**Background**
Integrators who automate factory handling meet jobs that were laid out for people: boxes, handles and tools on benches and shelves. They want a two-armed humanoid robot on wheels that a remote operator can work on their customer's site, and that their own fitter can maintain there.

We are a small robotics firm with assembly and electronics benches. Regional suppliers offer casting, moulding, composites, sheet metal, machining, forming, printing, rubber and circuit boards.

**Goals**
- Each arm lifts 30 kg, and both do so together, at any reach. A lift takes a few seconds; a hold may last a minute.
- It sets a box down 150 mm in from the edge of a 900 mm bench, and works and sees on shelves 1,800 mm high.
- Hands suit boxes, handles and hand tools. The operator gets a stereo view.
- It drives at 1.2 m/s.
- It runs 10 hours on a charge and recharges unattended within 6 hours.

**Constraints**
- It passes doors with 800 mm clear width and 2,000 mm height.
- Mass is at most 160 kg, for the integrators' tail lifts.
- The on-board supply is 48 V, like the sites' other vehicles.
- Floors are level concrete with sills and joints up to 5 mm.
- Indoors, with workshop dust. No cable may hang outside, and no finger may get caught under moving bodywork.
- When power is cut, arms and body stay where they are. The stop circuit is to be assessed to ISO 13849-1, category 3.
- A fitter reaches batteries and fuses with hand tools, without taking the upper body off.
- Ten robots a year. Parts and bought units cost at most €80,000 a robot, and all tooling together at most €20,000.

---

**Thirty kilos at the end of the arm**

The bench sets the arm's length. A stable base will reach some 360 mm ahead of the shoulders, so a box 150 mm past the bench's edge is 510 mm away. With shoulders at 1,373 mm it is also 473 mm down: √(510² + 473²) = 696 mm. I take 370 mm of upper arm, 272 of forearm and 100 to the grip, 742 in all.

At that reach 30 kg puts 294 N × 0.742 m = 218 N m on the shoulder, and about 260 with the arm's own weight. The elbow sees 118 and the wrist 30. A motor rated for 260 N m would need a stack half as long again as one rated for 178. But a lift lasts seconds, so I use the peak rating for lifting and let the brake hold:

- Shoulder: 178 N m rated, 350 peak. Its brake holds 2.5 N m × 160 = 400.
- Elbow: 87 rated, 170 peak. Its brake holds 1.5 × 120 = 180.

Five joints of each arm use one kind of hollow module in three sizes: frameless motor, strain wave reducer, crossed-roller bearing, spring-applied brake and driver board. A Ø12 tube through the middle takes the arm's cable, so none hangs outside. An optical disc reads the motor and a magnetic ring the output, since two magnets so close would disturb each other's sensors.

Two more rotary modules could make the wrist, but their Ø70 drums would set the axes at least 70 mm apart. That adds 294 × 0.07 = 21 N m at the shoulder. I use a steel cross with both axes through one point, worked by two roller-screw actuators inside the forearm. They pull about 14.5 mm off the axes, so 30 N m asks 30 / (2 × 0.0145) = 1,030 N of each before friction, against 1,400 at peak. Stem, cross and yoke are 42CrMo4, because the forearm's twist passes through them.

A motor for every finger joint would mean fifteen in each hand. Six do: one self-locking screw drive for each finger and for the thumb's bend, and a servo that swings the thumb. Crossed links carry the bend outward, so a root bent 90° bends the next joint 72° and the tip 62°. Phalanges are 7075, turned and then milled.

**Under the door, over the shelf**

To look onto an 1,800 mm shelf the eyes should be near 1,900. The head reaches up to 142 mm above eye level when it looks down, so a fixed column of that height would stand at 2,042 mm and miss the door. The column therefore lifts 300 mm. Lowered, the robot is at most 1,800 mm high; raised, its eyes are at about 1,950.

A 180 mm square aluminium column slides over a 120 mm mast on two profile rails, with carriages 240 mm apart. The moving part weighs an estimated 60 kg. With 60 kg in the hands that is 1.18 kN, against 1.4 kN rated for a 400 W servo on a 16 × 5 ball screw. The rising column would leave an open gap in the base, so a sheet shroud round the mast fills most of it.

**Keeping it on its wheels**

Four driven Mecanum wheels would allow sideways travel, which nobody asks for, at the price of two more servo drives. I use two driven wheels and four casters. Six rigid supports would leave the drive wheels hanging over a joint in the floor, so each sits on a sprung arm with 7.6 mm of travel either way and 270 N on the tyre. When a wheel drops 5 mm, its spring opens 5 × 260/145 = 9 mm of its 25 and keeps about two thirds of its force.

Tipping decides the material of the base. The front casters can touch as near as 243 mm ahead of the column's axis. Taking the mass as centred there, 140 kg gives 334 N m. One load forward at full reach takes 294 × 0.499 + 42 for the arm = 189 N m. Two take 378, which is too much. One load straight out to the side takes 285 against 279. In aluminium the rim and deck would be 28 kg lighter, just where the weight helps, so both are steel, some 42 kg together. The batteries stand behind the column. The controller must keep two loads, or one to the side, within 450 mm of the shoulders. To lift them at full reach, the operator must first lower motor-driven screw feet under the rim's corners, 340 mm ahead and 290 to the side, which lift every wheel off the floor, so that no spring helps to tip it: 1,373 × 0.34 = 467 N m against 2 × (294 × 0.402 + 42) = 320, and 398 against 260.

**Making ten a year**

The tooling budget rules out moulds for the big covers. Base cover, collar, chest and back are ABS, thermoformed over simple tools and routed, which asks for draft and generous corners. Head, palms, guards and ribs are printed. Flat frames are laser-cut and their threads drilled in jigs. Module housings and links are turned from 6061, so that bearing and stator seats come from one chucking; the hubs and cups at the outputs are 7075. The four links that meet the shoulder and elbow drums have milled saddles, each held by four M6 screws and a 5 mm dowel.

Motors, reducers, bearings, brakes, linear actuators, wheel drives, rails, cameras and computer are bought.

**Power, cables and getting at things**

Two 1.4 kWh packs feed a 40 A fuse and two contactors in series, then a distribution board. A coiled cable in the mast feeds a second board in the torso. One 4.5 mm cable with 48 V and CAN runs from driver to driver down each arm. The charge receiver sits under the deck and feeds the packs ahead of the contactors, through its own fuse. Stop button, bumpers and radio stop open both contactors, and the brakes close.

The deck, casters and drives go onto the rim first, then electrics, batteries, mast and column. The base cover is lowered over the column before the torso is built on top. For service it slides up again once four screws and the wheel guards are off, with the arms raised out of its way.

**Check against the brief**

- 30 kg each arm, at any reach: missed in part. One arm lifts it forward. Two loads, or one to the side, must stay within 450 mm. The wrist gives 0.7 of its torque when bent 45°, 24 N m, so about 24 kg there; its pitch and yaw together stay within 50°. For 30 kg each actuator must pull 1,400 × 30 / 24 = 1,750 N and still fit the forearm.
- One load at full reach forward: to be tested. The wheel springs push up 540 N, 368 mm behind the front casters, which leaves 334 − 199 = 135 N m against 189. The rear casters will rise a few millimetres before the base settles. The 450 mm limit leaves the springs out too, and must be worked out again.
- One-minute hold: met from shoulder to forearm by the brakes' torque: 400 N m against 260, 180 against 118 and, at the forearm's twist, 80 against 30. The wrist's brakes are to be tested.
- Bench: met with up to 30 kg in all, 211 mm past the base's front edge; two full loads stop short of it. Shelf: reach met, about 370 mm past it; 30 kg that far out waits for the test above.
- Hands: to be tested. A 30 kg handle puts 74 N on each finger, about 2 N m at its root, while the drive gives 1.8 at full bend. The self-locking screw must hold the rest, so a drive must be chosen that is rated to hold well over 2 N m at rest.
- Stereo view: met, cameras 86 mm apart.
- Speed: met, 1.4 m/s.
- 10 hours: to be tested. 2.8 kWh allows 280 W on average; computer and released brakes take over 100 of it.
- Recharge: met on paper, 2.8 kWh / 600 W = 4.7 hours, without a plug.
- Door: met, 692 mm wide with arms hanging straight, 1,800 high.
- Mass: not shown; to be weighed. Rim and deck, moving part, packs, wheel drives and mast with rails make 42 + 60 + 17 + 9 + 10 = 138 kg, so 140 is too low for the whole. The rest and the feet must be added up and kept within 160.
- 48 V: met.
- 5 mm sills: met by the drive wheels' travel, 7.6 mm; the casters' climb is to be tested. With 60 kg over the front pair it asks 1,180 × 0.55 = 650 N of push at a crawl, more than 540 N on the tyres can grip, so larger casters must be worked out.
- Dust: to be tested. Output bearings have seals, but the drums' end caps do not seal. They must, since brakes and optical discs lie behind them.
- Cables: met but for the bumpers' two leads, which cross under the rim's front bar. Two holes through that bar must take them. Fingers under bodywork: missed. The shroud leaves a gap of 7.5 mm or more to the collar, where the column's lower edge can catch a finger as it comes down, and the elbow can pinch where it folds shut. A bellows from collar to column, unclipped for service, must cover that edge. The elbow must stop while its crook is still 25 mm open, the gap that ISO 13854 sets for a finger; how much less it may then fold is to be worked out.
- Holding without power: met from shoulder to forearm, by the same brakes. The lift's brake has no torque specified yet; it must hold 1,180 N × 5 mm / 2π = 0.94 N m. The wrist's brakes are to be tested, and so is the neck, which has none.
- Stop circuit: to be assessed. The precharge unit bridges the second contactor with 10 Ω, so the rail can stay live if the first one welds. The stop must open that bridge too, and the relay must be told of a weld.
- Access: met, by the sliding cover, though the fitter has to prop or tie it up, since nothing on the column holds it. A sprung catch there must do so.
- Cost and tooling: not costed; quotes must be added up before release. Shared modules, laser-cut frames, prints and four forming tools serve them.

I have yet to draw the changes asked for above into the model that follows. Feet, casters, wrist actuators, cap seals, lift brake, stop circuit, holes for the bumpers' leads, bellows, elbow stop, cover catch and finger drives hold up its release.

design.py (build123d, millimetres) builds the pieces and their assembly, and ends with product, the parts list, where each made piece names the folder of its shop programs. Part 1 of 5:

FILE: design.py
"""It faces -y; its left side is +x."""

from collections import defaultdict
from dataclasses import dataclass, replace
from functools import cache
from math import acos, atan2, copysign, cos, degrees, hypot, radians, sin, sqrt, tan

from build123d import *


# ---------------------------------------------------------------- features that many pieces have
PITCH = {2: 0.4, 2.5: 0.45, 3: 0.5, 4: 0.7, 5: 0.8, 6: 1, 8: 1.25, 10: 1.5, 12: 1.75, 16: 1.5}  # the last is a cable gland's
CLEAR = {2: 2.4, 2.5: 2.9, 3: 3.4, 4: 4.5, 5: 5.5, 6: 6.6, 8: 9, 10: 11, 12: 13}
CAP_HEAD = {2: 3.8, 2.5: 4.5, 3: 5.5, 4: 7, 5: 8.5, 6: 10, 8: 13, 10: 16}
SLIP, GLUE_LINE, PRESS, LEAD_IN = 0.04, 0.06, 0.04, 0.5  # on the diameter; the last is the chamfer of every seat and spigot
UP, DOWN = (Align.CENTER, Align.CENTER, Align.MIN), (Align.CENTER, Align.CENTER, Align.MAX)


def polar(radius, angle):
    return radius * cos(radians(angle)), radius * sin(radians(angle))


def turned_by(at, angle):
    return at[0] * cos(radians(angle)) - at[1] * sin(radians(angle)), at[0] * sin(radians(angle)) + at[1] * cos(radians(angle))


def circle_of(diameter, count, start=0):
    return [polar(diameter / 2, start + 360 * k / count) for k in range(count)]


def corners_of(x, y, at=(0, 0)):
    return [(at[0] + i * x / 2, at[1] + j * y / 2) for i in (1, -1) for j in (1, -1)]


def both_sides(spots):
    return [(side * x, y) for x, y in spots for side in (1, -1)]


def mirrored(half):
    """A closed outline from its right half."""
    return [*half, *[(-x, *rest) for x, *rest in reversed(half) if x]]


def facing(origin, normal, x_dir=None):
    """A face of a piece or of the robot; its z points out of the material."""
    return Plane(origin, x_dir=x_dir, z_dir=normal)


def over(z, spots):
    """Places on a face at height z that looks up."""
    return [Pos(x, y, z) for x, y in spots]


def under(z, spots):
    """Places on a face at height z that looks down."""
    return [Pos(x, y, z) * Rot(180, 0, 0) for x, y in spots]


def toward(normal, points):
    return [facing(point, normal).location for point in points]


def radial(radius, angles, heights):
    return [facing((*polar(radius, a), z), (*polar(1, a), 0)).location for a in angles for z in heights]


def broken(profile, edge=LEAD_IN):
    """The profile with its square outer corners chamfered."""
    points = [Vector(p) for p in profile]
    sense = sum(a.cross(b).Z for a, b in zip(points, points[1:] + points[:1]))
    out = []
    for a, b, c in zip(points[-1:] + points, points, points[1:] + points[:1]):
        back, on = a - b, c - b
        size = min(edge, round(min(back.length, on.length) / 3, 1))
        if b.X and size and on.cross(back).Z * sense > 0 and abs(back.get_angle(on) - 90) < 6:
            out += [b + back.normalized() * size, b + on.normalized() * size]
        else:
            out.append(b)
    return [(p.X, p.Y) for p in out]


def turned(profile, edge=LEAD_IN, mode=Mode.ADD):
    """Revolves corners (diameter, z) about Z."""
    with BuildSketch(Plane.XZ) as outline:
        Polygon(*broken([(d / 2, z) for d, z in profile], edge), align=None)
    revolve(outline.sketch, Axis.Z, mode=mode)


def ring(bore, outside, z0, z1, edge=0.3):
    turned([(bore, z0), (outside, z0), (outside, z1), (bore, z1)], edge)


def block(x, y, z, radius=0, mode=Mode.ADD):
    """A box between the limits x, y and z, with its upright edges rounded."""
    with BuildSketch(Plane.XY.offset(z[0])) as outline:
        with Locations((sum(x) / 2, sum(y) / 2)):
            size = abs(x[1] - x[0]), abs(y[1] - y[0])
            RectangleRounded(*size, radius) if radius else Rectangle(*size)
    extrude(outline.sketch, z[1] - z[0], mode=mode)


def outline_of(plane, corners, radius=0):
    """A sketch of corners (u, v) or (u, v, radius)."""
    with BuildSketch(plane) as sketch:
        area = sum(a[0] * b[1] - a[1] * b[0] for a, b in zip(corners, [*corners[1:], corners[0]]))
        Polygon(*[c[:2] for c in corners][:: 1 if area > 0 else -1], align=None)
        for corner in corners:
            if size := corner[2] if len(corner) > 2 else radius:
                fillet(sketch.vertices().sort_by_distance((*corner[:2], 0))[0], size)
    return sketch.sketch


def drilled(places, diameter, depth, above=0):
    with Locations(*[at * Pos(0, 0, above) for at in places]):
        Cylinder(diameter / 2, depth + above, align=DOWN, mode=Mode.SUBTRACT)


def tapped(places, thread, depth, above=0):
    """Blind threads, with the tap drill's run-out under them."""
    drilled(places, thread, depth, above)
    drilled(places, thread - PITCH[thread], depth + 2 * PITCH[thread])


def countersunk(places, thread, depth):
    drilled(places, CLEAR[thread], depth)
    with Locations(*[at * Pos(0, 0, 0.6) for at in places]):
        Cone(0, 1.12 * thread + 0.6, 1.12 * thread + 0.6, align=DOWN, mode=Mode.SUBTRACT)


def threads_at(places, thread, depth, male=False, pitch=None):
    return [{"male": male, "d": thread, "pitch": pitch or PITCH[thread], "from": tuple(at.position), "to": tuple((at * Pos(0, 0, -depth)).position)} for at in places]


# ---------------------------------------------------------------- standard parts
def shank(thread, length):
    return [(thread, -length + 0.12 * thread), (0.76 * thread, -length), (0, -length)]


def key_socket(across, top, depth):
    with BuildSketch(Plane.XY.offset(top)) as socket:
        RegularPolygon(across / 2, 6, major_radius=False)
    extrude(socket.sketch, -depth, mode=Mode.SUBTRACT)


@cache
def make_screw(thread, length):
    head = CAP_HEAD[thread]
    with BuildPart() as screw:
        turned([(0, thread), (0.9 * head, thread), (head, 0.9 * thread), (head, 0), (thread, 0), *shank(thread, length)], 0)
        key_socket(0.8 * thread, thread, 0.55 * thread)
    return screw.part


@cache
def make_flat_screw(thread, length):
    with BuildPart() as screw:
        turned([(0, 0), (2.24 * thread, 0), (thread, -0.62 * thread), *shank(thread, length)], 0)
        key_socket(0.62 * thread, 0, 0.44 * thread)
    return screw.part


@cache
def make_set_screw(thread, length):
    with BuildPart() as screw:
        turned([(0, 0), (thread, 0), *shank(thread, length)], 0)
        key_socket(0.5 * thread, 0, 0.6 * thread)
    return screw.part


@cache
def make_tapping_screw(thread, length):
    head, high = 1.9 * thread, 0.83 * thread
    with BuildPart() as screw:
        turned([(0, high), (0.65 * head, high), (head, 0.58 * high), (head, 0), (thread, 0), (thread, 0.8 * thread - length), (0.2 * thread, -length), (0, -length)], 0)
    return screw.part


@cache
def make_dowel(diameter, length):
    with BuildPart() as dowel:
        ring(0, diameter, 0, length, diameter / 10)
    return dowel.part


@cache
def make_nut(thread):
    with BuildPart() as nut:
        with BuildSketch() as hexagon:
            RegularPolygon(0.75 * thread, 6, major_radius=False)
            Circle(thread / 2, mode=Mode.SUBTRACT)
        extrude(hexagon.sketch, 0.9 * thread)
    return nut.part


@cache
def make_insert(thread, length):
    with BuildPart() as insert:
        ring(thread, thread + 1, -length, 0, 0)
    return insert.part


@cache
def make_cable_bush(diameter, length):
    with BuildPart() as bush:
        bore = diameter - 1.6
        turned([(bore, 1), (diameter + 2, 1), (diameter + 2, 0), (diameter, 0), (diameter, -length), (bore, -length)], 0.2)
    return bush.part


@cache
def make_cable_gland():
    with BuildPart() as gland:
        turned([(10, 25), (15.2, 25), (21.2, 19), (21.2, 5.5), (15.2, 5.5), (15.2, 0), (16, 0), (16, -8), (10, -8)], 0)
        with BuildSketch() as hexagon:
            RegularPolygon(9.5, 6, major_radius=False)
            Circle(5, mode=Mode.SUBTRACT)
        extrude(hexagon.sketch, 3.5)
    return gland.part


@cache
def make_o_ring(bore, cord):
    with BuildPart() as seal:
        Torus((bore + cord) / 2, cord / 2)
    return seal.part


# ---------------------------------------------------------------- sizes: base cover
SHELL_WALL, SECTIONS = 3, 18
COVER_Z, COVER_TOP, COVER_DRAFT = 103, 342, 3.5
# z, half width, front, rear, the front corner's cut in x and in y, front and rear corner radius
COVER_ROWS = [
    (80, 292, -340, 358, 14, 14, 14, 46),
    (145, 288, -336, 354, 15, 15, 14, 46),
    (210, 284, -332, 350, 17, 17, 14, 46),
    (238, 275, -311, 341, 28, 36, 14, 46),
    (266, 255, -268, 324, 46, 62, 14, 50),
    (300, 222, -220, 296, 52, 84, 14, 56),
    (328, 186, -178, 264, 46, 80, 14, 56),
    (COVER_TOP, 162, -149, 238, 40, 61, 14, 51),
]

# ---------------------------------------------------------------- sizes: torso shells
WAIST_Z, COLLAR_Z = 1050, 1485
# z, half width, depth of the side wall, half width and depth at the chest's crease, depth at the middle
TORSO_ROWS = [
    (1030, 99, 85, 86, 98, 101),
    (1050, 105, 83, 89, 100, 104),
    (1113, 128, 72, 104, 103, 111),
    (1186, 160, 56, 124, 105, 117),
    (1263, 187, 49, 148, 104, 120),
    (1340, 201, 48, 165, 101, 120),
    (1410, 199, 46, 160, 92, 112),
    (1460, 192, 36, 146, 72, 92),
    (1500, 186, 24, 134, 48, 66),
]
# The back's flanks turn in sooner: the depth of its side wall and the half width at its crease, row by row.
BACK_FLANKS = [(20, 79), (20, 84), (20, 99), (20, 124), (24, 148), (44, 165), (46, 160), (36, 146), (24, 134)]
BACK_ROWS = [(*row[:2], *flank, *row[4:]) for row, flank in zip(TORSO_ROWS, BACK_FLANKS)]
HEM_Y, HEM_RISE = 90, 44  # the hem climbs along the column's side, from its front to its back
TORSO_DRAFT, CREASE_R, FLANK_R = 3, 12, 20
SLOPE_AT, SLOPE, SLOPE_DRAFT, SLOPE_R = (199, 1419), 28, 8, 9  # the shoulder line, from its outer corner up to the neck


def row_at(rows, share):
    """The row at that share of the way from the first to the last, on curves that pass through all rows and never overshoot them."""
    steps = [hypot(b[0] - a[0], max(abs(v - u) for u, v in zip(a[1:4], b[1:4]))) for a, b in zip(rows, rows[1:])]
    rates = [[(v - u) / h for u, v in zip(a, b)] for a, b, h in zip(rows, rows[1:], steps)]
    slopes = [rates[0], *([2 * p * q / (p + q) if p * q > 0 else 0 for p, q in zip(a, b)] for a, b in zip(rates, rates[1:])), rates[-1]]
    run, k = share * sum(steps), 0
    while k < len(steps) - 1 and run > steps[k]:
        run, k = run - steps[k], k + 1
    t, h = run / steps[k], steps[k]
    return [(1 + 2 * t) * (1 - t) ** 2 * a + t * (1 - t) ** 2 * h * p + t * t * (3 - 2 * t) * b + t * t * (t - 1) * h * q for a, b, p, q in zip(rows[k], rows[k + 1], slopes[k], slopes[k + 1])]


def inset_corners(rows, share, corners, wall):
    """The corners of a section, each side moved in so far that a wall of that thickness stands square to the skin."""
    below, above = row_at(rows, share - 0.02), row_at(rows, share + 0.02)
    here, low, high = ([Vector(p) for p in corners(row)] for row in (row_at(rows, share), below, above))
    sides = []
    for i in range(len(here) - 1):
        way = (here[i + 1] - here[i]).normalized()
        inward = Vector(-way.Y, way.X)
        lean = (high[i] + high[i + 1] - low[i] - low[i + 1]).dot(inward) / 2 / (above[0] - below[0])
        sides.append((here[i] + inward * wall * hypot(1, lean), way, inward))
    met = [a + u * ((b - a).dot(n) / u.dot(n)) for (a, u, _), (b, _, n) in zip(sides, sides[1:])]
    return [sides[0][0], *met, here[-1] + sides[-1][0] - here[-2]]


def cover_corners(row):
    _, half, front, rear, cut_x, cut_y, *_ = row
    return [(0, front), (half - cut_x, front), (half, front + cut_y), (half, rear), (0, rear)]


@cache
def cover_body(wall=0):
    """The base cover as a solid, or the room inside a wall of that thickness."""
    sections = []
    for k in range(SECTIONS + 1):
        row = row_at(COVER_ROWS, k / SECTIONS)
        right = inset_corners(COVER_ROWS, k / SECTIONS, cover_corners, wall)[1:-1]
        with BuildSketch(Plane.XY.offset(row[0])) as section:
            Polygon(*right, *[(-p.X, p.Y) for p in right[::-1]], align=None)
            fillet(section.vertices().filter_by(lambda v: v.Y > 0), row[7] - wall)
            fillet(section.vertices().filter_by(lambda v: v.Y < 0), row[6] - wall)
        sections.append(section.sketch)
    with BuildPart() as body:
        loft(sections)
        if wall:
            split(bisect_by=Plane.XY.offset(COVER_TOP - wall), keep=Keep.BOTTOM)
    return body.part


def torso_corners(row):
    _, half, flank, crease_x, crease_y, middle = row
    lean = tan(radians(TORSO_DRAFT))
    return [(0, -middle), (crease_x, -crease_y), (half - flank * lean, -flank), (half + 20 * lean, 20)]


@cache
def torso_body(wall=0, back=False):
    """Half of the torso as a solid, or the room inside a wall of that thickness. It runs on past the seam, the waist and the neck."""
    rows, sections = BACK_ROWS if back else TORSO_ROWS, []
    for k in range(SECTIONS + 1):
        row = row_at(rows, k / SECTIONS)
        middle, crease, flank, seam = inset_corners(rows, k / SECTIONS, torso_corners, wall)
        seam += (flank - seam) * ((seam.Y - 20) / (seam.Y - flank.Y))
        left = [(-p.X, p.Y) for p in (seam, flank, crease)]
        with BuildSketch(Plane.XY.offset(row[0])) as section:
            with BuildLine():
                ThreePointArc(left[2], (0, middle.Y), crease)
                Polyline(crease, flank, seam, *left)
            make_face()
            fillet(section.vertices().sort_by(Axis.Y)[:2], CREASE_R - wall)
            fillet(section.vertices().sort_by(Axis.Y)[-4:-2], FLANK_R - wall)
        sections.append(section.sketch)
    with BuildPart() as body:
        loft(sections)
        for side in (1, -1):
            normal = Vector(side * sin(radians(SLOPE)), -tan(radians(SLOPE_DRAFT)), cos(radians(SLOPE))).normalized()
            split(bisect_by=Plane(Vector(side * SLOPE_AT[0], 0, SLOPE_AT[1]) - normal * wall, z_dir=normal), keep=Keep.BOTTOM)
        split(bisect_by=Plane.XY.offset(COLLAR_Z + 12), keep=Keep.BOTTOM)
        slopes = body.faces().filter_by(GeomType.PLANE).filter_by(lambda f: 0.5 < f.normal_at().Z < 0.99)
        fillet([e for f in slopes for e in f.edges() if e.center().Y < 19 and e.center().Z < COLLAR_Z + 11.9], SLOPE_R - wall)
    return body.part


# ---------------------------------------------------------------- sizes: arm modules, all
# A module's z runs from the output face of its crossed-roller bearing to the driver board at its rear.
@dataclass(frozen=True)
class Module:
    name: str
    drum: int  # outside of the housing
    gear: int  # outside of the circular spline and of the output bearing
    cup: int  # the flexspline
    race: int  # where the rollers run
    bearing_end: int
    spacer_end: int
    face: int  # the housing's front, and the middle of a drum
    stack: tuple  # screws through bearing, spacer and spline: circle, thread, count, length
    output: tuple  # screws through output and bearing into the flexspline
    stator: tuple  # outside, bore, length
    brake: int
    tail: int  # the housing's length behind the rear plate's seat
    rows: tuple  # saddle screws, from the drum's middle
    ratio: int
    rated: int
    peak: int
    speed: int

    @property
    def stator_z(self):
        return self.face + 3.5 + ROTOR_BEARING[2]

    @property
    def seat(self):
        return self.stator_z + self.stator[2] + 1.5

    @property
    def pocket(self):
        return self.stator[0] + (16 if self.rows else 14)

    @property
    def plate_spots(self):
        return circle_of(self.stator[0] + 7.5, 3, 60)

    @property
    def stack_spots(self):
        return circle_of(self.stack[0], self.stack[2], 180 / self.stack[2])

    @property
    def saddle_seat(self):
        """From the axis to the heads of the saddle's M6 x 20 screws."""
        return (self.gear + 1) // 2 + 20

    @property
    def board_z(self):
        return self.seat + PLATE_THICK + BRAKE_LENGTH + 3.2


LARGE = Module("L", 116, 100, 81, 76, 18, 34, 46, (91, 4, 12, 45), (44, 6, 8, 30), (85, 54, 22), 60, 20, (8, 25), 160, 178, 350, 79)
MEDIUM = Module("M", 96, 80, 62, 58, 16, 31, 41, (72, 3, 12, 40), (42, 6, 6, 30), (69, 42, 17), 56, 20, (7, 22), 120, 87, 170, 132)
SMALL = Module("S", 70, 62, 43, 40, 16, 27, 35, (55, 3, 6, 35), (28, 4, 6, 30), (50, 30, 15), 42, 5, (), 100, 28, 60, 132)
ROTOR_BEARING = (17, 26, 5)  # 6803: bore, outside, width
BEARING_GRIP = 0.015  # N7, on the located bearing
SHAFT_BORE, SHAFT_END, MAGNET_SEAT = 13, 16, 22
GUIDE_TUBE, GUIDE_BORE = 12, 10  # precision-drawn, h9
FLOOR, PLATE_THICK, BRAKE_LENGTH, FLEX_BOSS = 6, 5, 9, 10
SEAL_CORD, SEAL_GROOVE = 2, (2.5, 1.75)  # the groove is so wide, and so far under the skirt
DRIVER_BOARD, DRIVER_HOLE, BOARD_THICK = 58, 15, 1.6
DRIVER_SPOTS = circle_of(50, 3)
DRIVER_PLUGS = {"in": (21.6, 150), "out": (21.6, 210), "brake": (24.4, 19), "gauges": (24.5, -90)}  # radius, angle
CODE_DISC, CODE_TRACK = (25, 1), 11  # the motor's reflective disc: diameter, thickness; the radius of its lines
PHASES, PHASE_CIRCLE = {"U": -45, "V": 45, "W": 90}, 52.6  # where the stator's leads are soldered in
CAP_HEIGHT, CAP_WALL, CAP_EDGE = 10, 1.9, 4
LIP, LIP_STEP, LIP_GROOVE = 4.2, 4.2, (2.5, 7)  # a cap sits on it: its length, its step in diameter; the width and step of its O-ring's groove
SADDLE_GAUGE, SADDLE_RELIEF = 24, 0.6  # across the screws; play over the other half
DOWEL, DOWEL_DEEP, DOWEL_ROW, DOWEL_GRIP = 5, 7, 5.5, 0.03  # it clocks each saddle, and takes the joint's torque beside the screws
LEAD_HOLE = 3.2
ARM_CABLE, CABLE_WAY, CABLE_SLOT, CABLE_WINDOW = 4.5, 5.5, 8, (14, 5.8)
SLEEVE_ANGLES = (-45, 45)
HUB_RIM, HUB_SCREW_Z = 11, -11
PITCH_SPIGOT, PITCH_SPIGOT_END, PITCH_SCREW_Z, PITCH_ANGLES = 69, -28, -17, range(0, 360, 60)
TWIST_FLANGE, TWIST_ANGLES = 94, range(0, 360, 60)
FOREARM_FLANGE, FOREARM_ANGLES, STEM_SPOTS, STEM_FOOT = 78, (-50, 0, 50), circle_of(52, 4), 62


def stack_places(m):
    return under(m.face + 2 * m.stack[1] - m.stack[3], m.stack_spots)


def output_places(m):
    return under(-FLOOR, circle_of(m.output[0], m.output[2], 180 / m.output[2]))


def dowel_place(m, side):
    return facing((m.drum / 2, 0, m.face + side * DOWEL_ROW), (1, 0, 0)).location


def lead_spot(m):
    """Where the lead of the reducer's gauges goes through the housing."""
    return m.stator[0] / 2 + 3.8, 0


def lip(m, z, way, grooved):
    """The outside of the lip that a cap sits on, from the drum's end at z."""
    outside, (wide, step) = m.drum - LIP_STEP, LIP_GROOVE
    groove = [(m.drum - step, z), (m.drum - step, z + way * wide), (outside, z + way * wide)]
    return [*(groove if grooved else [(outside, z)]), (outside, z + way * LIP)]


def saddle_places(m, side):
    """The seats of a link's four screws, on the housing's half of the drum (side 1) or on the cup's (-1)."""
    return toward((1, 0, 0), [(m.saddle_seat, y * SADDLE_GAUGE / 2, m.face + side * row) for row in m.rows for y in (1, -1)])


def sleeve_places(m, radius):
    return radial(radius, SLEEVE_ANGLES, (m.face + 7, m.seat - 7))


def housing_profile(m, drum=False, grooved=True):
    _, outside, width = ROTOR_BEARING
    end, pilot = m.seat + m.tail, m.cup + 4
    rear = [*lip(m, end, 1, grooved), (m.pocket, end + LIP)] if drum else [(m.pocket, end)]
    return [(pilot, m.face), (m.drum - SLIP, m.face), (m.drum - SLIP, end), *rear, (m.pocket, m.seat), (m.stator[0] + GLUE_LINE, m.seat), (m.stator[0] + GLUE_LINE, m.stator_z),
            (outside, m.stator_z), (outside, m.stator_z - width), (outside - 2.5, m.stator_z - width), (outside - 2.5, m.face + 2), (pilot, m.face + 2)]


def housing(m, drum=False):
    turned(housing_profile(m, drum))
    drilled(under(m.face, [lead_spot(m)]), LEAD_HOLE, m.seat - m.face)
    tapped(under(m.face, m.stack_spots), m.stack[1], 2.3 * m.stack[1])
    tapped(over(m.seat, m.plate_spots), 3, 6)


def cable_lane(m):
    return (m.drum + m.gear + 1) / 4


def housing_slot(m):
    """Its middle, its length and its floor."""
    return m.face + 23, 22, m.stator[0] / 2 + 2


def cup_slot(m):
    return m.face - 22, 24, cable_lane(m) - CABLE_WAY / 2 - 0.2


def cable_slot(middle, length, floor):
    with BuildSketch(Plane.YZ.offset(floor)) as slot:
        with Locations((0, middle)):
            SlotOverall(length, CABLE_SLOT, rotation=90)
    extrude(slot.sketch, 30, mode=Mode.SUBTRACT)


def drum_housing(m):
    """A housing that is half of a joint's drum: a link's saddle is screwed to it, and its cable comes in through a slot."""
    housing(m, drum=True)
    crown = sqrt((m.drum / 2) ** 2 - (SADDLE_GAUGE / 2) ** 2)
    tapped([at * Pos(0, 0, crown - m.saddle_seat) for at in saddle_places(m, 1)], 6, 9.2, above=3)
    drilled([dowel_place(m, 1)], DOWEL - DOWEL_GRIP, DOWEL_DEEP)
    cable_slot(*housing_slot(m))


@cache
def make_shoulder_housing():
    with BuildPart() as part:
        drum_housing(LARGE)
    return part.part


@cache
def make_elbow_housing():
    with BuildPart() as part:
        drum_housing(MEDIUM)
    return part.part


@cache
def make_twist_housing():
    with BuildPart() as part:
        housing(MEDIUM)
        tapped(sleeve_places(MEDIUM, MEDIUM.drum / 2), 5, 9)
    return part.part


@cache
def make_forearm_housing():
    with BuildPart() as part:
        housing(SMALL)
        tapped(sleeve_places(SMALL, SMALL.drum / 2), 4, 6.7)
    return part.part


def output_inside(m, end):
    """The inside that all outputs share: a skirt over the seal, a recess for the bearing's inner ring, a bore for the guide tube."""
    return [(m.gear + 1, end), (m.gear + 1, 1), (m.race - 2, 1), (m.race - 2, 0), (GUIDE_TUBE + GLUE_LINE, 0), (GUIDE_TUBE + GLUE_LINE, -FLOOR)]


def cup_profile(m, grooved=True):
    recess = m.drum - LIP_GROOVE[1] - 4
    return [(recess, -FLOOR), (recess, -FLOOR - LIP), *lip(m, -FLOOR, -1, grooved)[::-1], (m.drum - SLIP, -FLOOR), (m.drum - SLIP, m.face - 0.5), *output_inside(m, m.face - 0.5)]


def hub_profile(m, rim_bore, rim, end):
    skirt, skirt_end = m.gear + 6, m.spacer_end - 1
    flange = [(rim - SLIP, 1), (skirt, 1)] if rim > skirt else [(rim - SLIP, -FLOOR), (skirt, -FLOOR)]
    return [(rim_bore, -FLOOR), (rim_bore, end), (rim - SLIP, end), *flange, (skirt, skirt_end), *output_inside(m, skirt_end)]


def cup(m):
    """The output half of a joint's drum. The cable leaves by a window in the floor, a hole along the wall and a slot under the link."""
    lane = cable_lane(m)
    turned(cup_profile(m))
    drilled(output_places(m), CLEAR[m.output[1]], FLOOR + 1)
    drilled(saddle_places(m, -1), 6, m.drum / 2)
    drilled([dowel_place(m, -1)], DOWEL - DOWEL_GRIP, (m.drum - m.gear) / 2)
    drilled(under(-FLOOR, [(lane, 0)]), CABLE_WAY, m.face - 18)
    with BuildSketch(Plane.XY.offset(-FLOOR - LIP)) as window:
        SlotCenterPoint((lane - CABLE_WINDOW[0] / 2, 0), (lane, 0), CABLE_WINDOW[1])
    extrude(window.sketch, LIP + FLOOR + 1.5, mode=Mode.SUBTRACT)
    cable_slot(*cup_slot(m))


@cache
def make_shoulder_cup():
    with BuildPart() as part:
        cup(LARGE)
    return part.part


@cache
def make_elbow_cup():
    with BuildPart() as part:
        cup(MEDIUM)
    return part.part


PITCH_HUB = hub_profile(LARGE, PITCH_SPIGOT - 14, PITCH_SPIGOT, PITCH_SPIGOT_END)
TWIST_HUB = hub_profile(MEDIUM, TWIST_FLANGE - 15, TWIST_FLANGE, -FLOOR - HUB_RIM)
FOREARM_HUB = hub_profile(SMALL, STEM_FOOT + SLIP, FOREARM_FLANGE, -FLOOR - HUB_RIM)


def hub(m, profile, rim, angles, screw_z, thread):
    turned(profile)
    drilled(output_places(m), CLEAR[m.output[1]], FLOOR + 1)
    drilled(radial(rim / 2, angles, [screw_z]), thread, 9)


@cache
def make_pitch_hub():
    with BuildPart() as part:
        hub(LARGE, PITCH_HUB, PITCH_SPIGOT, PITCH_ANGLES, PITCH_SCREW_Z, 6)
    return part.part


@cache
def make_twist_hub():
    with BuildPart() as part:
        hub(MEDIUM, TWIST_HUB, TWIST_FLANGE, TWIST_ANGLES, HUB_SCREW_Z, 5)
    return part.part


@cache
def make_forearm_hub():
    with BuildPart() as part:
        hub(SMALL, FOREARM_HUB, FOREARM_FLANGE, FOREARM_ANGLES, HUB_SCREW_Z, 4)
        drilled(under(-FLOOR, STEM_SPOTS), 4, FLOOR + 1)
    return part.part


def seal_z(m):
    return m.spacer_end - 5


def spacer_profile(m):
    root, z, half = m.gear + 1 - 2 * SEAL_GROOVE[1], seal_z(m), SEAL_GROOVE[0] / 2
    return [(m.cup + 4, m.bearing_end), (m.gear, m.bearing_end), (m.gear, z - half), (root, z - half), (root, z + half), (m.gear, z + half), (m.gear, m.spacer_end), (m.cup + 4, m.spacer_end)]


@cache
def make_spacer(m):
    with BuildPart() as spacer:
        turned(spacer_profile(m), 0.3)
        drilled(over(m.spacer_end, m.stack_spots), CLEAR[m.stack[1]], m.spacer_end)
    return spacer.part


def rear_bearing_z(m):
    return m.seat - 1.5


def shaft_seats(m):
    """What is ground: diameter, from, to. Wave generator and brake hub (H6) are pressed on the ends; the journals are 17 k5."""
    journal, brake = ROTOR_BEARING[0], m.seat + PLATE_THICK + 1
    return [(SHAFT_END, m.spacer_end + 1, m.face), (journal, m.face, m.stator_z), (journal, rear_bearing_z(m), brake), (SHAFT_END, brake, m.board_z - 0.6)]


def shaft_profile(m, stock=0):
    rear, collar, seats = rear_bearing_z(m), 19.5, [(d + stock, *ends) for d, *ends in shaft_seats(m)]
    steps = [*seats[:2], (collar, m.stator_z, m.stator_z + 1.5), (24, m.stator_z + 1.5, m.stator_z + 3), (MAGNET_SEAT - GLUE_LINE, m.stator_z + 3, rear - 2), (collar, rear - 2, rear), *seats[2:]]
    return [(SHAFT_BORE, steps[0][1]), *[(d, z) for d, *ends in steps for z in ends], (SHAFT_BORE, steps[-1][2])]


@cache
def make_rotor_shaft(m):
    with BuildPart() as shaft:
        turned(shaft_profile(m), 0.3)
    return shaft.part


def plate_profile(m):
    _, outside, width = ROTOR_BEARING
    z, top, spigot = rear_bearing_z(m), m.seat + PLATE_THICK, m.stator[0] + GLUE_LINE - SLIP
    return [(outside - BEARING_GRIP, z), (spigot, z), (spigot, m.seat), (m.pocket - 0.6, m.seat), (m.pocket - 0.6, top), (outside - 2.5, top), (outside - 2.5, z + width + 0.1), (outside - BEARING_GRIP, z + width + 0.1)]


def lead_notch(m, z0, z1):
    """The way for the motor's leads and the arm's cable past rear plate and brake."""
    block((m.stator[0] / 2 - 2, m.drum), (-4.5, 4.5), (z0, z1), 3.5, Mode.SUBTRACT)


@cache
def make_rear_plate(m):
    with BuildPart() as plate:
        turned(plate_profile(m), 0.3)
        drilled(over(m.seat + PLATE_THICK, m.plate_spots), CLEAR[3], PLATE_THICK)
        lead_notch(m, m.seat - 2, m.seat + PLATE_THICK)
    return plate.part


def guide_end(m):
    return m.board_z + BOARD_THICK + 2.4


@cache
def make_guide_tube(m):
    with BuildPart() as tube:
        ring(GUIDE_BORE, GUIDE_TUBE, -FLOOR, guide_end(m), 0)
    return tube.part


@cache
def make_cap(m):
    """Closes either end of a drum. It is pushed over an O-ring, which it squeezes by a fifth, and is prised off at its notch."""
    inner = m.drum - 2 * CAP_WALL
    with BuildPart() as cap:
        turned([(0, CAP_HEIGHT), (m.drum - 2 * CAP_EDGE, CAP_HEIGHT), (m.drum, CAP_HEIGHT - CAP_EDGE), (m.drum, 0), (inner, 0), (inner, CAP_HEIGHT - CAP_EDGE - 0.8),
                (inner - 2 * CAP_EDGE + 2.4, CAP_HEIGHT - CAP_WALL), (0, CAP_HEIGHT - CAP_WALL)])
        block((inner / 2 - 1, m.drum), (-3, 3), (0, 0.8), 0, Mode.SUBTRACT)
    return cap.part


@cache
def make_driver_board():
    with BuildPart() as board:
        ring(DRIVER_HOLE, DRIVER_BOARD, 0, BOARD_THICK, 0)
        drilled(over(BOARD_THICK, DRIVER_SPOTS), 2.7, BOARD_THICK)
        drilled(over(BOARD_THICK, [polar(PHASE_CIRCLE / 2, angle) for angle in PHASES.values()]), 1.75, BOARD_THICK)
    return board.part


# Bought parts of a module.
@cache
def make_bearing_outer(m):
    with BuildPart() as outer:
        turned([(m.race + 0.1, 2), (m.gear, 2), (m.gear, m.bearing_end), (m.cup + 4 - SLIP, m.bearing_end), (m.cup + 4 - SLIP, m.bearing_end + 1), (m.cup + 1, m.bearing_end + 1), (m.cup + 1, m.bearing_end - 1),
                (m.race + 0.1, m.bearing_end - 1), (m.race + 0.1, 12), (m.race + 6.1, 9), (m.race + 0.1, 6)], 0.3)
        drilled(stack_places(m), CLEAR[m.stack[1]], m.bearing_end)
        drilled(stack_places(m), CAP_HEAD[m.stack[1]] + 0.5, 0, above=8)
    return outer.part


@cache
def make_bearing_inner(m):
    """Its bore keeps the guide tube on the axis."""
    with BuildPart() as inner:
        turned([(GUIDE_TUBE + SLIP, 0), (m.race - 2 - SLIP, 0), (m.race - 2 - SLIP, 2), (m.race, 2), (m.race, 6), (m.race + 6, 9), (m.race, 12), (m.race, m.bearing_end - 2), (GUIDE_TUBE + SLIP, m.bearing_end - 2)], 0.3)
        drilled(output_places(m), CLEAR[m.output[1]], FLOOR + m.bearing_end)
    return inner.part


@cache
def make_circular_spline(m):
    pilot = m.cup + 4 - SLIP
    with BuildPart() as spline:
        turned([(m.cup + 0.2, m.spacer_end - 1.5), (pilot, m.spacer_end - 1.5), (pilot, m.spacer_end), (m.gear, m.spacer_end), (m.gear, m.face), (pilot, m.face), (pilot, m.face + 1.5), (m.cup + 0.2, m.face + 1.5)], 0.3)
        drilled(stack_places(m), CLEAR[m.stack[1]], m.face)
    return spline.part


def flex_places(m):
    return [at * Pos(0, 0, 2 - FLOOR - m.bearing_end) for at in output_places(m)]


@cache
def make_flexspline(m):
    z, boss, wall = m.bearing_end - 2, m.output[0] + 2 * m.output[1], 0.7
    with BuildPart() as flexspline:
        turned([(GUIDE_TUBE + 2, z), (boss, z), (boss, z + 2), (m.cup, z + 2), (m.cup, m.face), (m.cup - 2 * wall, m.face), (m.cup - 2 * wall, z + 2 + wall), (boss, z + 2 + wall), (boss, z + FLEX_BOSS), (GUIDE_TUBE + 2, z + FLEX_BOSS)], 0)
        drilled(flex_places(m), m.output[1], FLEX_BOSS)
    return flexspline.part


@cache
def make_wave_generator(m):
    with BuildPart() as generator:
        ring(SHAFT_END - PRESS, m.cup - 1.6, m.spacer_end + 1, m.face)
    return generator.part


@cache
def make_stator(m):
    with BuildPart() as stator:
        ring(m.stator[1], m.stator[0], m.stator_z, m.stator_z + m.stator[2] - 0.5, 0.5)
    return stator.part


@cache
def make_magnet_ring(m):
    with BuildPart() as magnets:
        ring(MAGNET_SEAT, m.stator[1] - 1, m.stator_z + 3, m.stator_z + m.stator[2] - 3)
    return magnets.part


@cache
def make_ball_bearing_outer():
    with BuildPart() as outer:
        ring(20.1, ROTOR_BEARING[1], 0, ROTOR_BEARING[2])
    return outer.part


@cache
def make_ball_bearing_inner():
    with BuildPart() as inner:
        ring(ROTOR_BEARING[0], 19.9, 0, ROTOR_BEARING[2])
    return inner.part


@cache
def make_brake(m):
    """Friction plate, armature and magnet, with a flange, and three posts for the driver board."""
    z, room = m.seat + PLATE_THICK, m.brake - 8
    foot = z + (BRAKE_LENGTH if m.rows else 2)
    with BuildPart() as brake:
        turned([(21, z), (m.pocket - 0.6, z), (m.pocket - 0.6, z + 2), (m.brake, z + 2), (m.brake, z + BRAKE_LENGTH), (21, z + BRAKE_LENGTH), (21, z + 3.6), (room, z + 3.6), (room, z + 1.4), (21, z + 1.4)], 0.3)
        with Locations(*over(foot, DRIVER_SPOTS)):
            Cylinder(2.5, m.board_z - foot, align=UP)
        drilled(over(m.board_z, DRIVER_SPOTS), 2.5, 6)
        drilled(over(z + 2, m.plate_spots), CLEAR[3], 2)
        lead_notch(m, z, z + 2) if m.rows else block((m.pocket / 2 - 3.5, m.drum), (-4.5, 4.5), (z, z + 2), 0, Mode.SUBTRACT)
    return brake.part


@cache
def make_brake_disc(m):
    z, rim = m.seat + PLATE_THICK + 1, m.brake - 9
    with BuildPart() as disc:
        turned([(SHAFT_END - PRESS, z), (20.6, z), (20.6, z + 0.5), (rim, z + 0.5), (rim, z + 2.5), (20.6, z + 2.5), (20.6, z + BRAKE_LENGTH - 0.6), (SHAFT_END - PRESS, z + BRAKE_LENGTH - 0.6)], 0.2)
    return disc.part


@cache
def make_motor_code_ring():
    with BuildPart() as code:
        ring(SHAFT_END + GLUE_LINE, CODE_DISC[0], 0, CODE_DISC[1], 0.2)
    return code.part


@cache
def make_output_code_ring():
    with BuildPart() as code:
        ring(GUIDE_TUBE + GLUE_LINE, 19, 0, 2, 0.2)
    return code.part


# ---------------------------------------------------------------- sizes: arm links
SHOULDER_X, SHOULDER_Z, UPPER_ARM, FOREARM = 288, 1373, 370, 272
PITCH_FACE_X = 170  # the pitch module's output face
# A link with a saddle has its origin level with the drum's middle, z along the link, and bears on the drum's half at +y.
STUB, STUB_NECK, STUB_HORN, LINK_STEP = 82, 70, 47, 65
UPPER_TUBE, UPPER_NECK, UPPER_HORN, UPPER_SEAM, UPPER_FLOOR = 106, 80, 46, 193, 73
TWIST_FACE = 174  # from the shoulder
LOWER_TUBE, LOWER_SPIGOT, ELBOW_HORN = (95, 105), 101, 24
LOWER_ASIDE, ROOT_ASIDE = 5, 7  # the elbow's axis lies so far before those of its tubes
ELBOW_RANGE, ROOT_BEVEL, BEVEL_GAP, NOTCH_Z = 130, 20.5, 0.5, 88  # folded, the upper arm's bevelled rim lies in a notch of the forearm
LOWER_BEVEL = 180 - ELBOW_RANGE - ROOT_BEVEL
FOREARM_ROOT, FOREARM_END, FOREARM_SEAM, FOREARM_LENGTH = 90, 86, 140, FOREARM - 10
FOREARM_FACE = 159  # from the elbow
CONE_FLOOR = MEDIUM.saddle_seat + 1
SEAM = 0.8


def link_screws(m, aside=0):
    return over(m.saddle_seat, [(aside + x * SADDLE_GAUGE / 2, row) for row in m.rows for x in (1, -1)])


def cable_row(m):
    return sum(m.rows) / 2 + 1


def saddle(m, aside=0):
    """Hollows the link's end to the drum, and adds the holes for screws, dowel and cable."""
    with Locations(Pos(aside, 0, 0) * Rot(90, 0, 0)):
        Cylinder(m.drum / 2, 2 * m.drum, mode=Mode.SUBTRACT)
    with Locations(Pos(aside, 1, 0) * Rot(90, 0, 0)):
        Cylinder(m.drum / 2 + SADDLE_RELIEF, m.drum, align=UP, mode=Mode.SUBTRACT)
    drilled(link_screws(m, aside), CLEAR[6], m.drum / 2)
    drilled(link_screws(m, aside), 11, 0, above=40)
    drilled(under(m.drum / 2, [(aside, DOWEL_ROW)]), DOWEL + 0.02, DOWEL_DEEP + 1, above=1)
    drilled(over(m.saddle_seat, [(aside, cable_row(m))]), 11, m.drum / 2, above=20)


def bevel_at(z, angle, aside):
    return aside + z * tan(radians(angle)) - BEVEL_GAP, z


NOTCH_X = bevel_at(NOTCH_Z, ROOT_BEVEL, ROOT_ASIDE)[0]
LOWER_RELIEF = [bevel_at(0, LOWER_BEVEL, LOWER_ASIDE), (90, 0), (90, 100), bevel_at(100, LOWER_BEVEL, LOWER_ASIDE)]
ROOT_RELIEF = [bevel_at(0, ROOT_BEVEL, ROOT_ASIDE), (90, 0), (90, NOTCH_Z + 90 - NOTCH_X), (NOTCH_X, NOTCH_Z, 10)]
STUB_SOCKET = SHOULDER_X - PITCH_FACE_X - FLOOR
STUB_PROFILE = [(0, STUB_HORN), (STUB_NECK, STUB_HORN), (STUB_NECK, LINK_STEP - 3), (STUB, LINK_STEP + 1), (STUB, STUB_SOCKET), (PITCH_SPIGOT, STUB_SOCKET), (PITCH_SPIGOT, UPPER_FLOOR), (0, UPPER_FLOOR)]
STUB_SCREWS = radial(STUB / 2 - 0.6, [a + 90 for a in PITCH_ANGLES], [SHOULDER_X - PITCH_FACE_X + PITCH_SCREW_Z])
TWIST_SEAT = TWIST_FACE - MEDIUM.seat - MEDIUM.tail
TUBE_PLAY = 0.06  # thin tubes spring a little out of round
UPPER_PROFILE = [(0, UPPER_HORN), (UPPER_NECK, UPPER_HORN), (UPPER_NECK, LINK_STEP), (UPPER_TUBE - 3, LINK_STEP), (UPPER_TUBE, LINK_STEP + 1.5), (UPPER_TUBE, UPPER_SEAM), (LOWER_SPIGOT + 1, UPPER_SEAM),
                 (LOWER_SPIGOT + 1, TWIST_FACE - MEDIUM.face), (MEDIUM.drum + TUBE_PLAY, TWIST_FACE - MEDIUM.face), (MEDIUM.drum + TUBE_PLAY, TWIST_SEAT), (MEDIUM.drum - 4, TWIST_SEAT), (MEDIUM.drum - 4, UPPER_FLOOR), (0, UPPER_FLOOR)]
TWIST_MODULE = facing((0, 0, TWIST_FACE), (0, 0, -1), (0, -1, 0)).location  # in the upper tube; its screws are at the back
UPPER_SCREWS = [TWIST_MODULE * at for at in sleeve_places(MEDIUM, UPPER_TUBE / 2 - 0.4)]
LOWER_SEAM, LOWER_FACE = UPPER_ARM - UPPER_SEAM - SEAM, UPPER_ARM - TWIST_FACE
LOWER_SEAT = LOWER_FACE - FLOOR - HUB_RIM
LOWER_PROFILE = [(0, ELBOW_HORN), (LOWER_TUBE[0], ELBOW_HORN), (LOWER_TUBE[1], LOWER_SEAM), (LOWER_SPIGOT, LOWER_SEAM), (LOWER_SPIGOT, LOWER_FACE + 1), (TWIST_FLANGE + TUBE_PLAY, LOWER_FACE + 1), (TWIST_FLANGE + TUBE_PLAY, LOWER_SEAT),
                 (TWIST_FLANGE - 2, LOWER_SEAT), (TWIST_FLANGE - 2, 82), (74, CONE_FLOOR), (0, CONE_FLOOR)]
LOWER_SCREWS = radial(LOWER_SPIGOT / 2 - 0.2, TWIST_ANGLES, [LOWER_FACE + HUB_SCREW_Z])
ROOT_SEAT = FOREARM_FACE - SMALL.seat - SMALL.tail
ROOT_PROFILE = [(0, ELBOW_HORN), (FOREARM_ROOT, ELBOW_HORN), (FOREARM_ROOT, FOREARM_SEAM), (FOREARM_ROOT - 6, FOREARM_SEAM), (FOREARM_ROOT - 6, FOREARM_FACE - SMALL.face), (SMALL.drum, FOREARM_FACE - SMALL.face),
                (SMALL.drum, ROOT_SEAT), (SMALL.drum - 3, ROOT_SEAT), (SMALL.drum - 3, 86), (50, CONE_FLOOR), (0, CONE_FLOOR)]
FOREARM_MODULE = facing((0, 0, FOREARM_FACE), (0, 0, -1), (-1, 0, 0)).location  # in the root; its screws are underneath
ROOT_SCREWS = [FOREARM_MODULE * at for at in sleeve_places(SMALL, FOREARM_ROOT / 2 - 0.3)]
GUARD_SEAT, HUB_END = FOREARM - 22, FOREARM_FACE + FLOOR + HUB_RIM
SLEEVE_PROFILE = [(FOREARM_ROOT - 6, FOREARM_SEAM + SEAM), (FOREARM_ROOT, FOREARM_SEAM + SEAM), (FOREARM_END, FOREARM_LENGTH), (FOREARM_END - 4, FOREARM_LENGTH), (FOREARM_END - 4, GUARD_SEAT), (FOREARM_FLANGE - 1.5, GUARD_SEAT),
                  (FOREARM_FLANGE - 1.5, HUB_END), (FOREARM_FLANGE, HUB_END), (FOREARM_FLANGE, FOREARM_FACE - 1), (FOREARM_ROOT - 6, FOREARM_FACE - 1)]
SLEEVE_SCREWS = [FOREARM_MODULE * at for at in radial(44.2, FOREARM_ANGLES, [HUB_SCREW_Z])]


@cache
def make_shoulder_stub():
    with BuildPart() as stub:
        turned(STUB_PROFILE)
        saddle(LARGE)
        countersunk(STUB_SCREWS, 6, 10)
    return stub.part


@cache
def make_upper_tube():
    with BuildPart() as tube:
        turned(UPPER_PROFILE)
        saddle(LARGE)
        countersunk(UPPER_SCREWS, 5, 10)
    return tube.part


@cache
def make_lower_tube():
    with BuildPart() as tube:
        turned(LOWER_PROFILE)
        saddle(MEDIUM, LOWER_ASIDE)
        extrude(outline_of(Plane.XZ, LOWER_RELIEF), 60, both=True, mode=Mode.SUBTRACT)
        countersunk(LOWER_SCREWS, 5, 6)
    return tube.part


@cache
def make_forearm_root():
    with BuildPart() as root:
        turned(ROOT_PROFILE)
        saddle(MEDIUM, ROOT_ASIDE)
        extrude(outline_of(Plane.XZ, ROOT_RELIEF), 60, both=True, mode=Mode.SUBTRACT)
        countersunk(ROOT_SCREWS, 4, 12)
    return root.part


@cache
def make_forearm_tube():
    with BuildPart() as tube:
        turned(SLEEVE_PROFILE)
        countersunk(SLEEVE_SCREWS, 4, 7)
    return tube.part


# ---------------------------------------------------------------- sizes: wrist but for its guard
# The wrist's origin is its pivot: z along the forearm, y to the thumb's side. It nods about x and waves about y.
WRIST_RANGE = 45
STEM_Z = FOREARM_FACE + FLOOR - FOREARM
FOOT_TOP, STEM_HALF, EAR_R, WRIST_PIN = STEM_Z + 9, 11.6, 7, 5
CROSS, WRIST_BUSH = (13, 20, 12), (7, 4)
STEM_FORK = (CROSS[0] / 2 + 0.05, -19, 5)  # its corner; the arm's cable lies on its floor, under the yoke's swing
EAR_FRONT, LEG_FRONT, LEG_BACK = 6.3, 1.2, -17  # of the fork, which carries the forearm's twist
STEM_BACK, STEM_WAIST = -19, [(STEM_HALF, FOOT_TOP + 4), (10, FOOT_TOP + 7, 6), (6, -42, 6), (6, -24.5, 4.5), (STEM_HALF, -21.5)]  # the actuators' motors swing beside its waist
BASE_BALL, HAND_BALL = (16, 18, FOOT_TOP + 10), (14, 14.5, 0)
POST_TOP, POST_Y, STEM_SCREWS = BASE_BALL[2] + 4.5, (1, 22), both_sides([(5.5, -9.5)])
FOOT_LUG = (STEM_HALF + 0.05, 18), (STEM_BACK - 2, -5), (FOOT_TOP, FOOT_TOP + 4)  # one on either side of the stem keeps it from twisting
WRIST_FOOT = [(0, FOOT_TOP), (STEM_FOOT, FOOT_TOP), (STEM_FOOT, STEM_Z), (38, STEM_Z), (38, STEM_Z + 5), (0, STEM_Z + 5)]
BALL, BALL_NECK, BALL_SEAT, BASE_NECK, BALL_HALF, EYE, EYE_WIDE = 12, 6.2, 9, 8, 7, 15.4, 4.4
FOOT_CABLE = (0, 7)
# An actuator is folded: a 22 x 40 motor (38 mN m, 85 at peak) with its brake and encoder lies beside the screw's barrel, and turns
# the nut of a roller screw of 1 lead through a 3.5:1 spur stage. At 75% that is 620 N, 1400 at peak, and 50 mm/s at 10500 rpm.
ACTUATOR, ACTUATOR_END, ACTUATOR_STROKE, GEAR_CASE = 20, 63, 13, 9
WRIST_MOTOR, MOTOR_START, MOTOR_AT = 24, -2, (-21.5, 7.5)  # the last: toward the little finger, and outward
WRIST_DRIVER, WRIST_DRIVER_Z, WRIST_DRIVER_GAUGE = (24, 40, 8), FOOT_TOP + 27, 30
ACTUATOR_LENGTH = (Vector(HAND_BALL) - Vector(BASE_BALL)).length
YOKE_EAR, YOKE_CORNER, YOKE_BRIDGE, YOKE_NECK, FLANGE_Z, FLANGE_HALF = 5.5, 2.5, 15, 18, (31, 38), (9, 21.5)
HAND_SCREW_Y = (-17, -8.5, 8.5, 17)
GUARD, GUARD_WALL, GUARD_LIP = 60, 1.5, 19.5  # the last is an angle over the pivot
HAND_WAY = 6.5  # bushed, for the arm's cable


def base_ball(side):
    return facing((side * BASE_BALL[0], *BASE_BALL[1:]), (side, 0, 0)).location


def hand_ball(side):
    return facing((side * HAND_BALL[0], *HAND_BALL[1:]), (side, -1, 0)).location


def wrist_driver_screws(y):
    return toward((0, -1, 0), [(0, y, WRIST_DRIVER_Z + k * WRIST_DRIVER_GAUGE / 2) for k in (1, -1)])


@cache
def make_wrist_foot():
    """Sits in the forearm's hub. The stem stands between its lugs, and the actuators' lower balls are screwed to its post."""
    with BuildPart() as foot:
        turned(WRIST_FOOT, 0.3)
        block((BALL_HALF - BASE_BALL[0], BASE_BALL[0] - BALL_HALF), POST_Y, (FOOT_TOP, POST_TOP))
        for side in (1, -1):
            block([side * x for x in FOOT_LUG[0]], *FOOT_LUG[1:])
        drilled([base_ball(1)], 4, 2 * BASE_BALL[0])
        drilled(over(FOOT_TOP, STEM_SPOTS), CLEAR[4], 9)
        drilled(over(POST_TOP, [FOOT_CABLE]), 7, POST_TOP - STEM_Z)
        countersunk(under(STEM_Z + 5, STEM_SCREWS), 4, 4)
    return foot.part


@cache
def make_wrist_stem():
    with BuildPart() as stem:
        side = [(STEM_BACK, FOOT_TOP), (0, FOOT_TOP), (0, -26, 6), (LEG_FRONT, -21, 6), (LEG_FRONT, -7.5, 6), (EAR_FRONT, -2.2, 5), (EAR_FRONT, EAR_R, EAR_FRONT), (-EAR_R, EAR_R, EAR_R - 0.1),
                (-EAR_R, -3.5, 8), (LEG_BACK, -17, 8), (STEM_BACK, -40, 8)]
        extrude(outline_of(Plane.YZ, side), STEM_HALF, both=True)
        extrude(outline_of(Plane.XZ, mirrored([(STEM_FORK[0], 10), STEM_FORK])), 20, both=True, mode=Mode.SUBTRACT)
        drilled(toward((1, 0, 0), [(STEM_HALF, 0, 0)]), WRIST_BUSH[0] - 0.02, 2 * STEM_HALF)
        for side in (1, -1):
            extrude(outline_of(Plane.XZ, [(side * x, *rest) for x, *rest in STEM_WAIST]), 20, both=True, mode=Mode.SUBTRACT)
        tapped(under(FOOT_TOP, STEM_SCREWS), 4, 9.5)
        tapped(wrist_driver_screws(STEM_BACK), 2.5, 5)
    return stem.part

@cache
def make_wrist_cross():
    with BuildPart() as cross:
        Box(*CROSS)
        chamfer(cross.edges().filter_by(Axis.X), 3)
        drilled(toward((1, 0, 0), [(CROSS[0] / 2, 0, 0)]), WRIST_PIN - 0.02, CROSS[0])
        drilled(toward((0, 1, 0), [(0, CROSS[1] / 2, 0)]), WRIST_PIN - 0.02, CROSS[1])
    return cross.part


@cache
def make_wrist_yoke():
    ear, half = CROSS[1] / 2 + 0.05, YOKE_NECK / 2
    seat = Vector(HAND_BALL) + Vector(-1, 1).normalized() * BALL_HALF
    with BuildPart() as yoke:
        side = [(-ear - 4, -5), (-ear, -5), (-ear, YOKE_BRIDGE, 3), (ear, YOKE_BRIDGE, 3), (ear, -5), (26, -5), (26, 5), (17, 18), (half, 22, 3), (half, FLANGE_Z[0], 3), (half + 4, FLANGE_Z[0]), (half + 4, FLANGE_Z[1]),
                (-half - 4, FLANGE_Z[1]), (-half - 4, FLANGE_Z[0]), (-half, FLANGE_Z[0], 3), (-half, 22, 3), (-ear - 4, 18)]
        extrude(outline_of(Plane.YZ, side), 14, both=True)
        front = mirrored([(half, 45), (half, 15), (YOKE_EAR, 15), (YOKE_EAR, 5), (14, 5), (14, -6)])
        extrude(outline_of(Plane.XZ, front), 30, both=True, mode=Mode.INTERSECT)
        block((-half, half), (-FLANGE_HALF[1], FLANGE_HALF[1]), FLANGE_Z, 7)
        horn = mirrored([(YOKE_EAR, -30), (YOKE_EAR, seat.Y - seat.X + YOKE_EAR), (seat.X + 2.2, seat.Y + 2.2), (seat.X - 0.4, 26), (seat.X - 0.4, 30)])
        with BuildSketch(Plane.XY.offset(-6)) as beside:
            Rectangle(40, 56)
            Polygon(*horn, align=None, mode=Mode.SUBTRACT)
        extrude(beside.sketch, 11, mode=Mode.SUBTRACT)
        chamfer(yoke.edges().filter_by(Axis.Y).group_by(Axis.Z)[0].sort_by(Axis.Y)[:2], YOKE_CORNER)
        drilled(toward((0, 1, 0), [(0, 27, 0)]), WRIST_BUSH[0] - 0.02, 54)
        drilled([hand_ball(side) for side in (1, -1)], 4, BALL_HALF + 12)
        drilled(over(FLANGE_Z[1], [(0, y) for y in HAND_SCREW_Y if abs(y) > half + 3]), 4, FLANGE_Z[1] - FLANGE_Z[0])
        tapped(over(FLANGE_Z[1], [(0, y) for y in HAND_SCREW_Y if abs(y) < half + 3]), 4, 8)
        drilled(over(FLANGE_Z[1], [(0, 0)]), HAND_WAY, FLANGE_Z[1] - YOKE_BRIDGE)
    return yoke.part


@cache
def make_wrist_guard():
    outer, inner, foot = GUARD / 2, GUARD / 2 - GUARD_WALL, GUARD_SEAT - FOREARM
    rim = (FOREARM_END - 4 - 0.2) / 2
    with BuildPart() as guard:
        with BuildSketch(Plane.XZ) as section:
            with BuildLine():
                Polyline((inner, 0), (inner, foot), (rim - 0.4, foot), (rim, foot + 0.4), (rim, foot + 3), (outer, foot + 3), (outer, 0))
                lip = [polar(r, GUARD_LIP) for r in (outer, inner)]
                RadiusArc((outer, 0), lip[0], -outer)
                Line(*lip)
                RadiusArc(lip[1], (inner, 0), inner)
            make_face()
        revolve(section.sketch, Axis.Z)
    return guard.part


def rod_eye():
    with Locations(Rot(90, 0, 0)):
        Cylinder(EYE / 2, EYE_WIDE)
        Sphere(BALL / 2 + 0.03, mode=Mode.SUBTRACT)


@cache
def make_wrist_actuator(side):
    """Its origin is the middle of its lower eye, which is keyed to its ball against spinning; side: where its motor lies."""
    piston, motor = ACTUATOR_LENGTH - 47, (-side * MOTOR_AT[0], MOTOR_AT[1])
    with BuildPart() as case:
        turned([(0, 11), (ACTUATOR - 4, 11), (ACTUATOR, 13), (ACTUATOR, ACTUATOR_END), (0, ACTUATOR_END)], 0)
        with Locations(Pos(*motor, MOTOR_START)):
            Cylinder(WRIST_MOTOR / 2, ACTUATOR_END - MOTOR_START, align=UP)
        with BuildSketch(Plane.XY.offset(ACTUATOR_END)) as gears:
            SlotCenterPoint(Vector(motor) / 2, motor, ACTUATOR - 2)
        extrude(gears.sketch, -GEAR_CASE)
        turned([(0, ACTUATOR_END), (7.06, ACTUATOR_END), (7.06, piston + 5 + ACTUATOR_STROKE), (11.06, piston + 5 + ACTUATOR_STROKE), (11.06, piston - ACTUATOR_STROKE), (0, piston - ACTUATOR_STROKE)], 0, Mode.SUBTRACT)
        block((-4, 4), (-EYE_WIDE / 2, EYE_WIDE / 2), (5, 12))
        rod_eye()
    return case.part


@cache
def make_wrist_driver():
    with BuildPart() as driver:
        block((-WRIST_DRIVER[0] / 2, WRIST_DRIVER[0] / 2), (-WRIST_DRIVER[1] / 2, WRIST_DRIVER[1] / 2), (0, WRIST_DRIVER[2]), 2)
        drilled(over(WRIST_DRIVER[2], [(0, k * WRIST_DRIVER_GAUGE / 2) for k in (1, -1)]), CLEAR[2.5], WRIST_DRIVER[2])
    return driver.part


@cache
def make_wrist_rod():
    """Its origin is the middle of its eye."""
    with BuildPart() as rod:
        turned([(0, -47), (11, -47), (11, -42), (7, -42), (7, -11), (EYE_WIDE, -8), (EYE_WIDE, -5), (0, -5)], 0)
        rod_eye()
    return rod.part


def rod_end_ball(neck):
    Sphere(BALL / 2)
    Cylinder(neck / 2, 2 * BALL_HALF)
    Cylinder(2.05, 2 * BALL_HALF, mode=Mode.SUBTRACT)


@cache
def make_rod_ball():
    """Its slim neck lets the rod lean far, and flares to a seat that keeps the bending off its screw."""
    waist = sqrt(BALL**2 - BALL_NECK**2) / 2
    with BuildPart() as ball:
        turned([(0, BALL_HALF), (BALL_SEAT, BALL_HALF), (BALL_NECK, waist + 0.1), (BALL_NECK, -waist - 0.1), (BALL_SEAT, -BALL_HALF), (0, -BALL_HALF)], 0)
        rod_end_ball(BALL_NECK)
    return ball.part


@cache
def make_base_ball():
    """Its wide neck spreads the load on the aluminium foot."""
    with BuildPart() as ball:
        rod_end_ball(BASE_NECK)
    return ball.part


@cache
def make_wrist_bush():
    with BuildPart() as bush:
        ring(WRIST_PIN + 0.03, WRIST_BUSH[0], 0, WRIST_BUSH[1], 0.2)
    return bush.part


# ---------------------------------------------------------------- sizes: fingers
# A finger's x runs along it from the pivot
@dataclass(frozen=True)
class Phalanx:
    name: str
    length: int
    inner: float  # diameter at the end that is nearer the palm
    outer: float
    link: str = ""  # runs through it, and bends the next
    crook: int = 0  # it points so far inward from its tongue
    window: tuple = (0, 20)  # between these bends a window in its root lets in the pin that anchors its link


PROXIMAL = Phalanx("Proximal phalanx", 45, 20.5, 19.5, "Proximal link")
MIDDLE = Phalanx("Middle phalanx", 37, PROXIMAL.outer, 18.5, "Middle link")
LONG_MIDDLE = replace(MIDDLE, name="Long middle phalanx", length=43, link="Long middle link")
FINGERTIP = Phalanx("Fingertip", 35, MIDDLE.outer, 14)
LITTLE_PROXIMAL = Phalanx("Little proximal phalanx", 40, 18, 17.5, "Short proximal link")
LITTLE_MIDDLE = Phalanx("Little middle phalanx", 31, LITTLE_PROXIMAL.outer, 16, "Short middle link")
LITTLE_TIP = Phalanx("Little fingertip", 28, LITTLE_MIDDLE.outer, 11)
THUMB_PROXIMAL = replace(LITTLE_PROXIMAL, name="Thumb phalanx", inner=26, outer=23, window=(25, 52))
THUMB_TIP = Phalanx("Thumb tip", 40, THUMB_PROXIMAL.outer, 17, crook=8)
TONGUE, FORK, FORK_DEEP, FORK_R, CHANNEL = 10, 10.4, 12, 2.1, 10.2
LINK_SLOT, LINK_THICK, LINK_WIDE, LINK_EYE, SLOT_R = 3.4, 3, 2.6, 5.6, 1.6
LEVER_SLOT, LINK_WAY = 8.5, (14, -3)  # where the tongue's slot ends; end and floor of the way from there into the channel
FINGER_PIN, PIN_PLAY, PIN_GRIP = 3, 0.03, 0.02
DRIVE_ARM = 13
DRIVE_PIN = polar(DRIVE_ARM, -135)  # on the proximal phalanx
ANCHORS = polar(5, 125), polar(5.5, 130)  # where the first link holds on the knuckle, and the second on the proximal phalanx
LEVER = polar(6, -135)  # where a link pulls on the next phalanx
FINGER_RANGE, ROD_Z = 90, (DRIVE_PIN[1] - DRIVE_ARM) / 2
ROOT_WIDE, ROOT_END, ROOT_FLARE = 16, 6, 29
ROOT_FLANK = [(ROOT_END, 20), (-20, 20), (-20, -20), (ROOT_END, -20)]
KNUCKLE_X, KNUCKLE_TOP, KNUCKLE_WIDE = (-24, -14.5), 9, 15
KNUCKLE_SCREWS = over(KNUCKLE_TOP, [(sum(KNUCKLE_X) / 2, y) for y in (4, -4)])
# A drive is folded: a 13 x 33 motor (4 mN m, 9 at peak) lies beside a self-locking screw of 0.7 lead, and turns it through
# 12:1 spur gears. At 22% that is 95 N, and 210 at peak.
FINGER_DRIVE, FINGER_DRIVE_LENGTH, DRIVE_NOSE, FINGER_ROD, FINGER_PISTON = 14, 45, 12, 5, -24
SIDE_VIEW = Plane.XZ

# ---------------------------------------------------------------- sizes: hand
# The hand's x runs from the wrist's pivot to the fingers, z out of the palm; a left hand has its thumb at +y.
FINGER_PITCH, FINGER_PLANE = 22, -5
FINGERS = {  # pivot, splay, phalanges
    "index": (124, 1.5 * FINGER_PITCH, 5, (PROXIMAL, MIDDLE, FINGERTIP)),
    "middle": (130, 0.5 * FINGER_PITCH, 1, (PROXIMAL, LONG_MIDDLE, FINGERTIP)),
    "ring": (126, -0.5 * FINGER_PITCH, -1, (PROXIMAL, MIDDLE, FINGERTIP)),
    "little": (122, -32, -4, (LITTLE_PROXIMAL, LITTLE_MIDDLE, LITTLE_TIP)),
}
PALM_PLATE, PALM_WALL = (FINGER_PLANE + KNUCKLE_TOP, 8), (FLANGE_Z[1], FLANGE_Z[1] + 6)
CUFF_END, HAND_WALL, SOCKET = 48, 2, ROOT_WIDE + 2
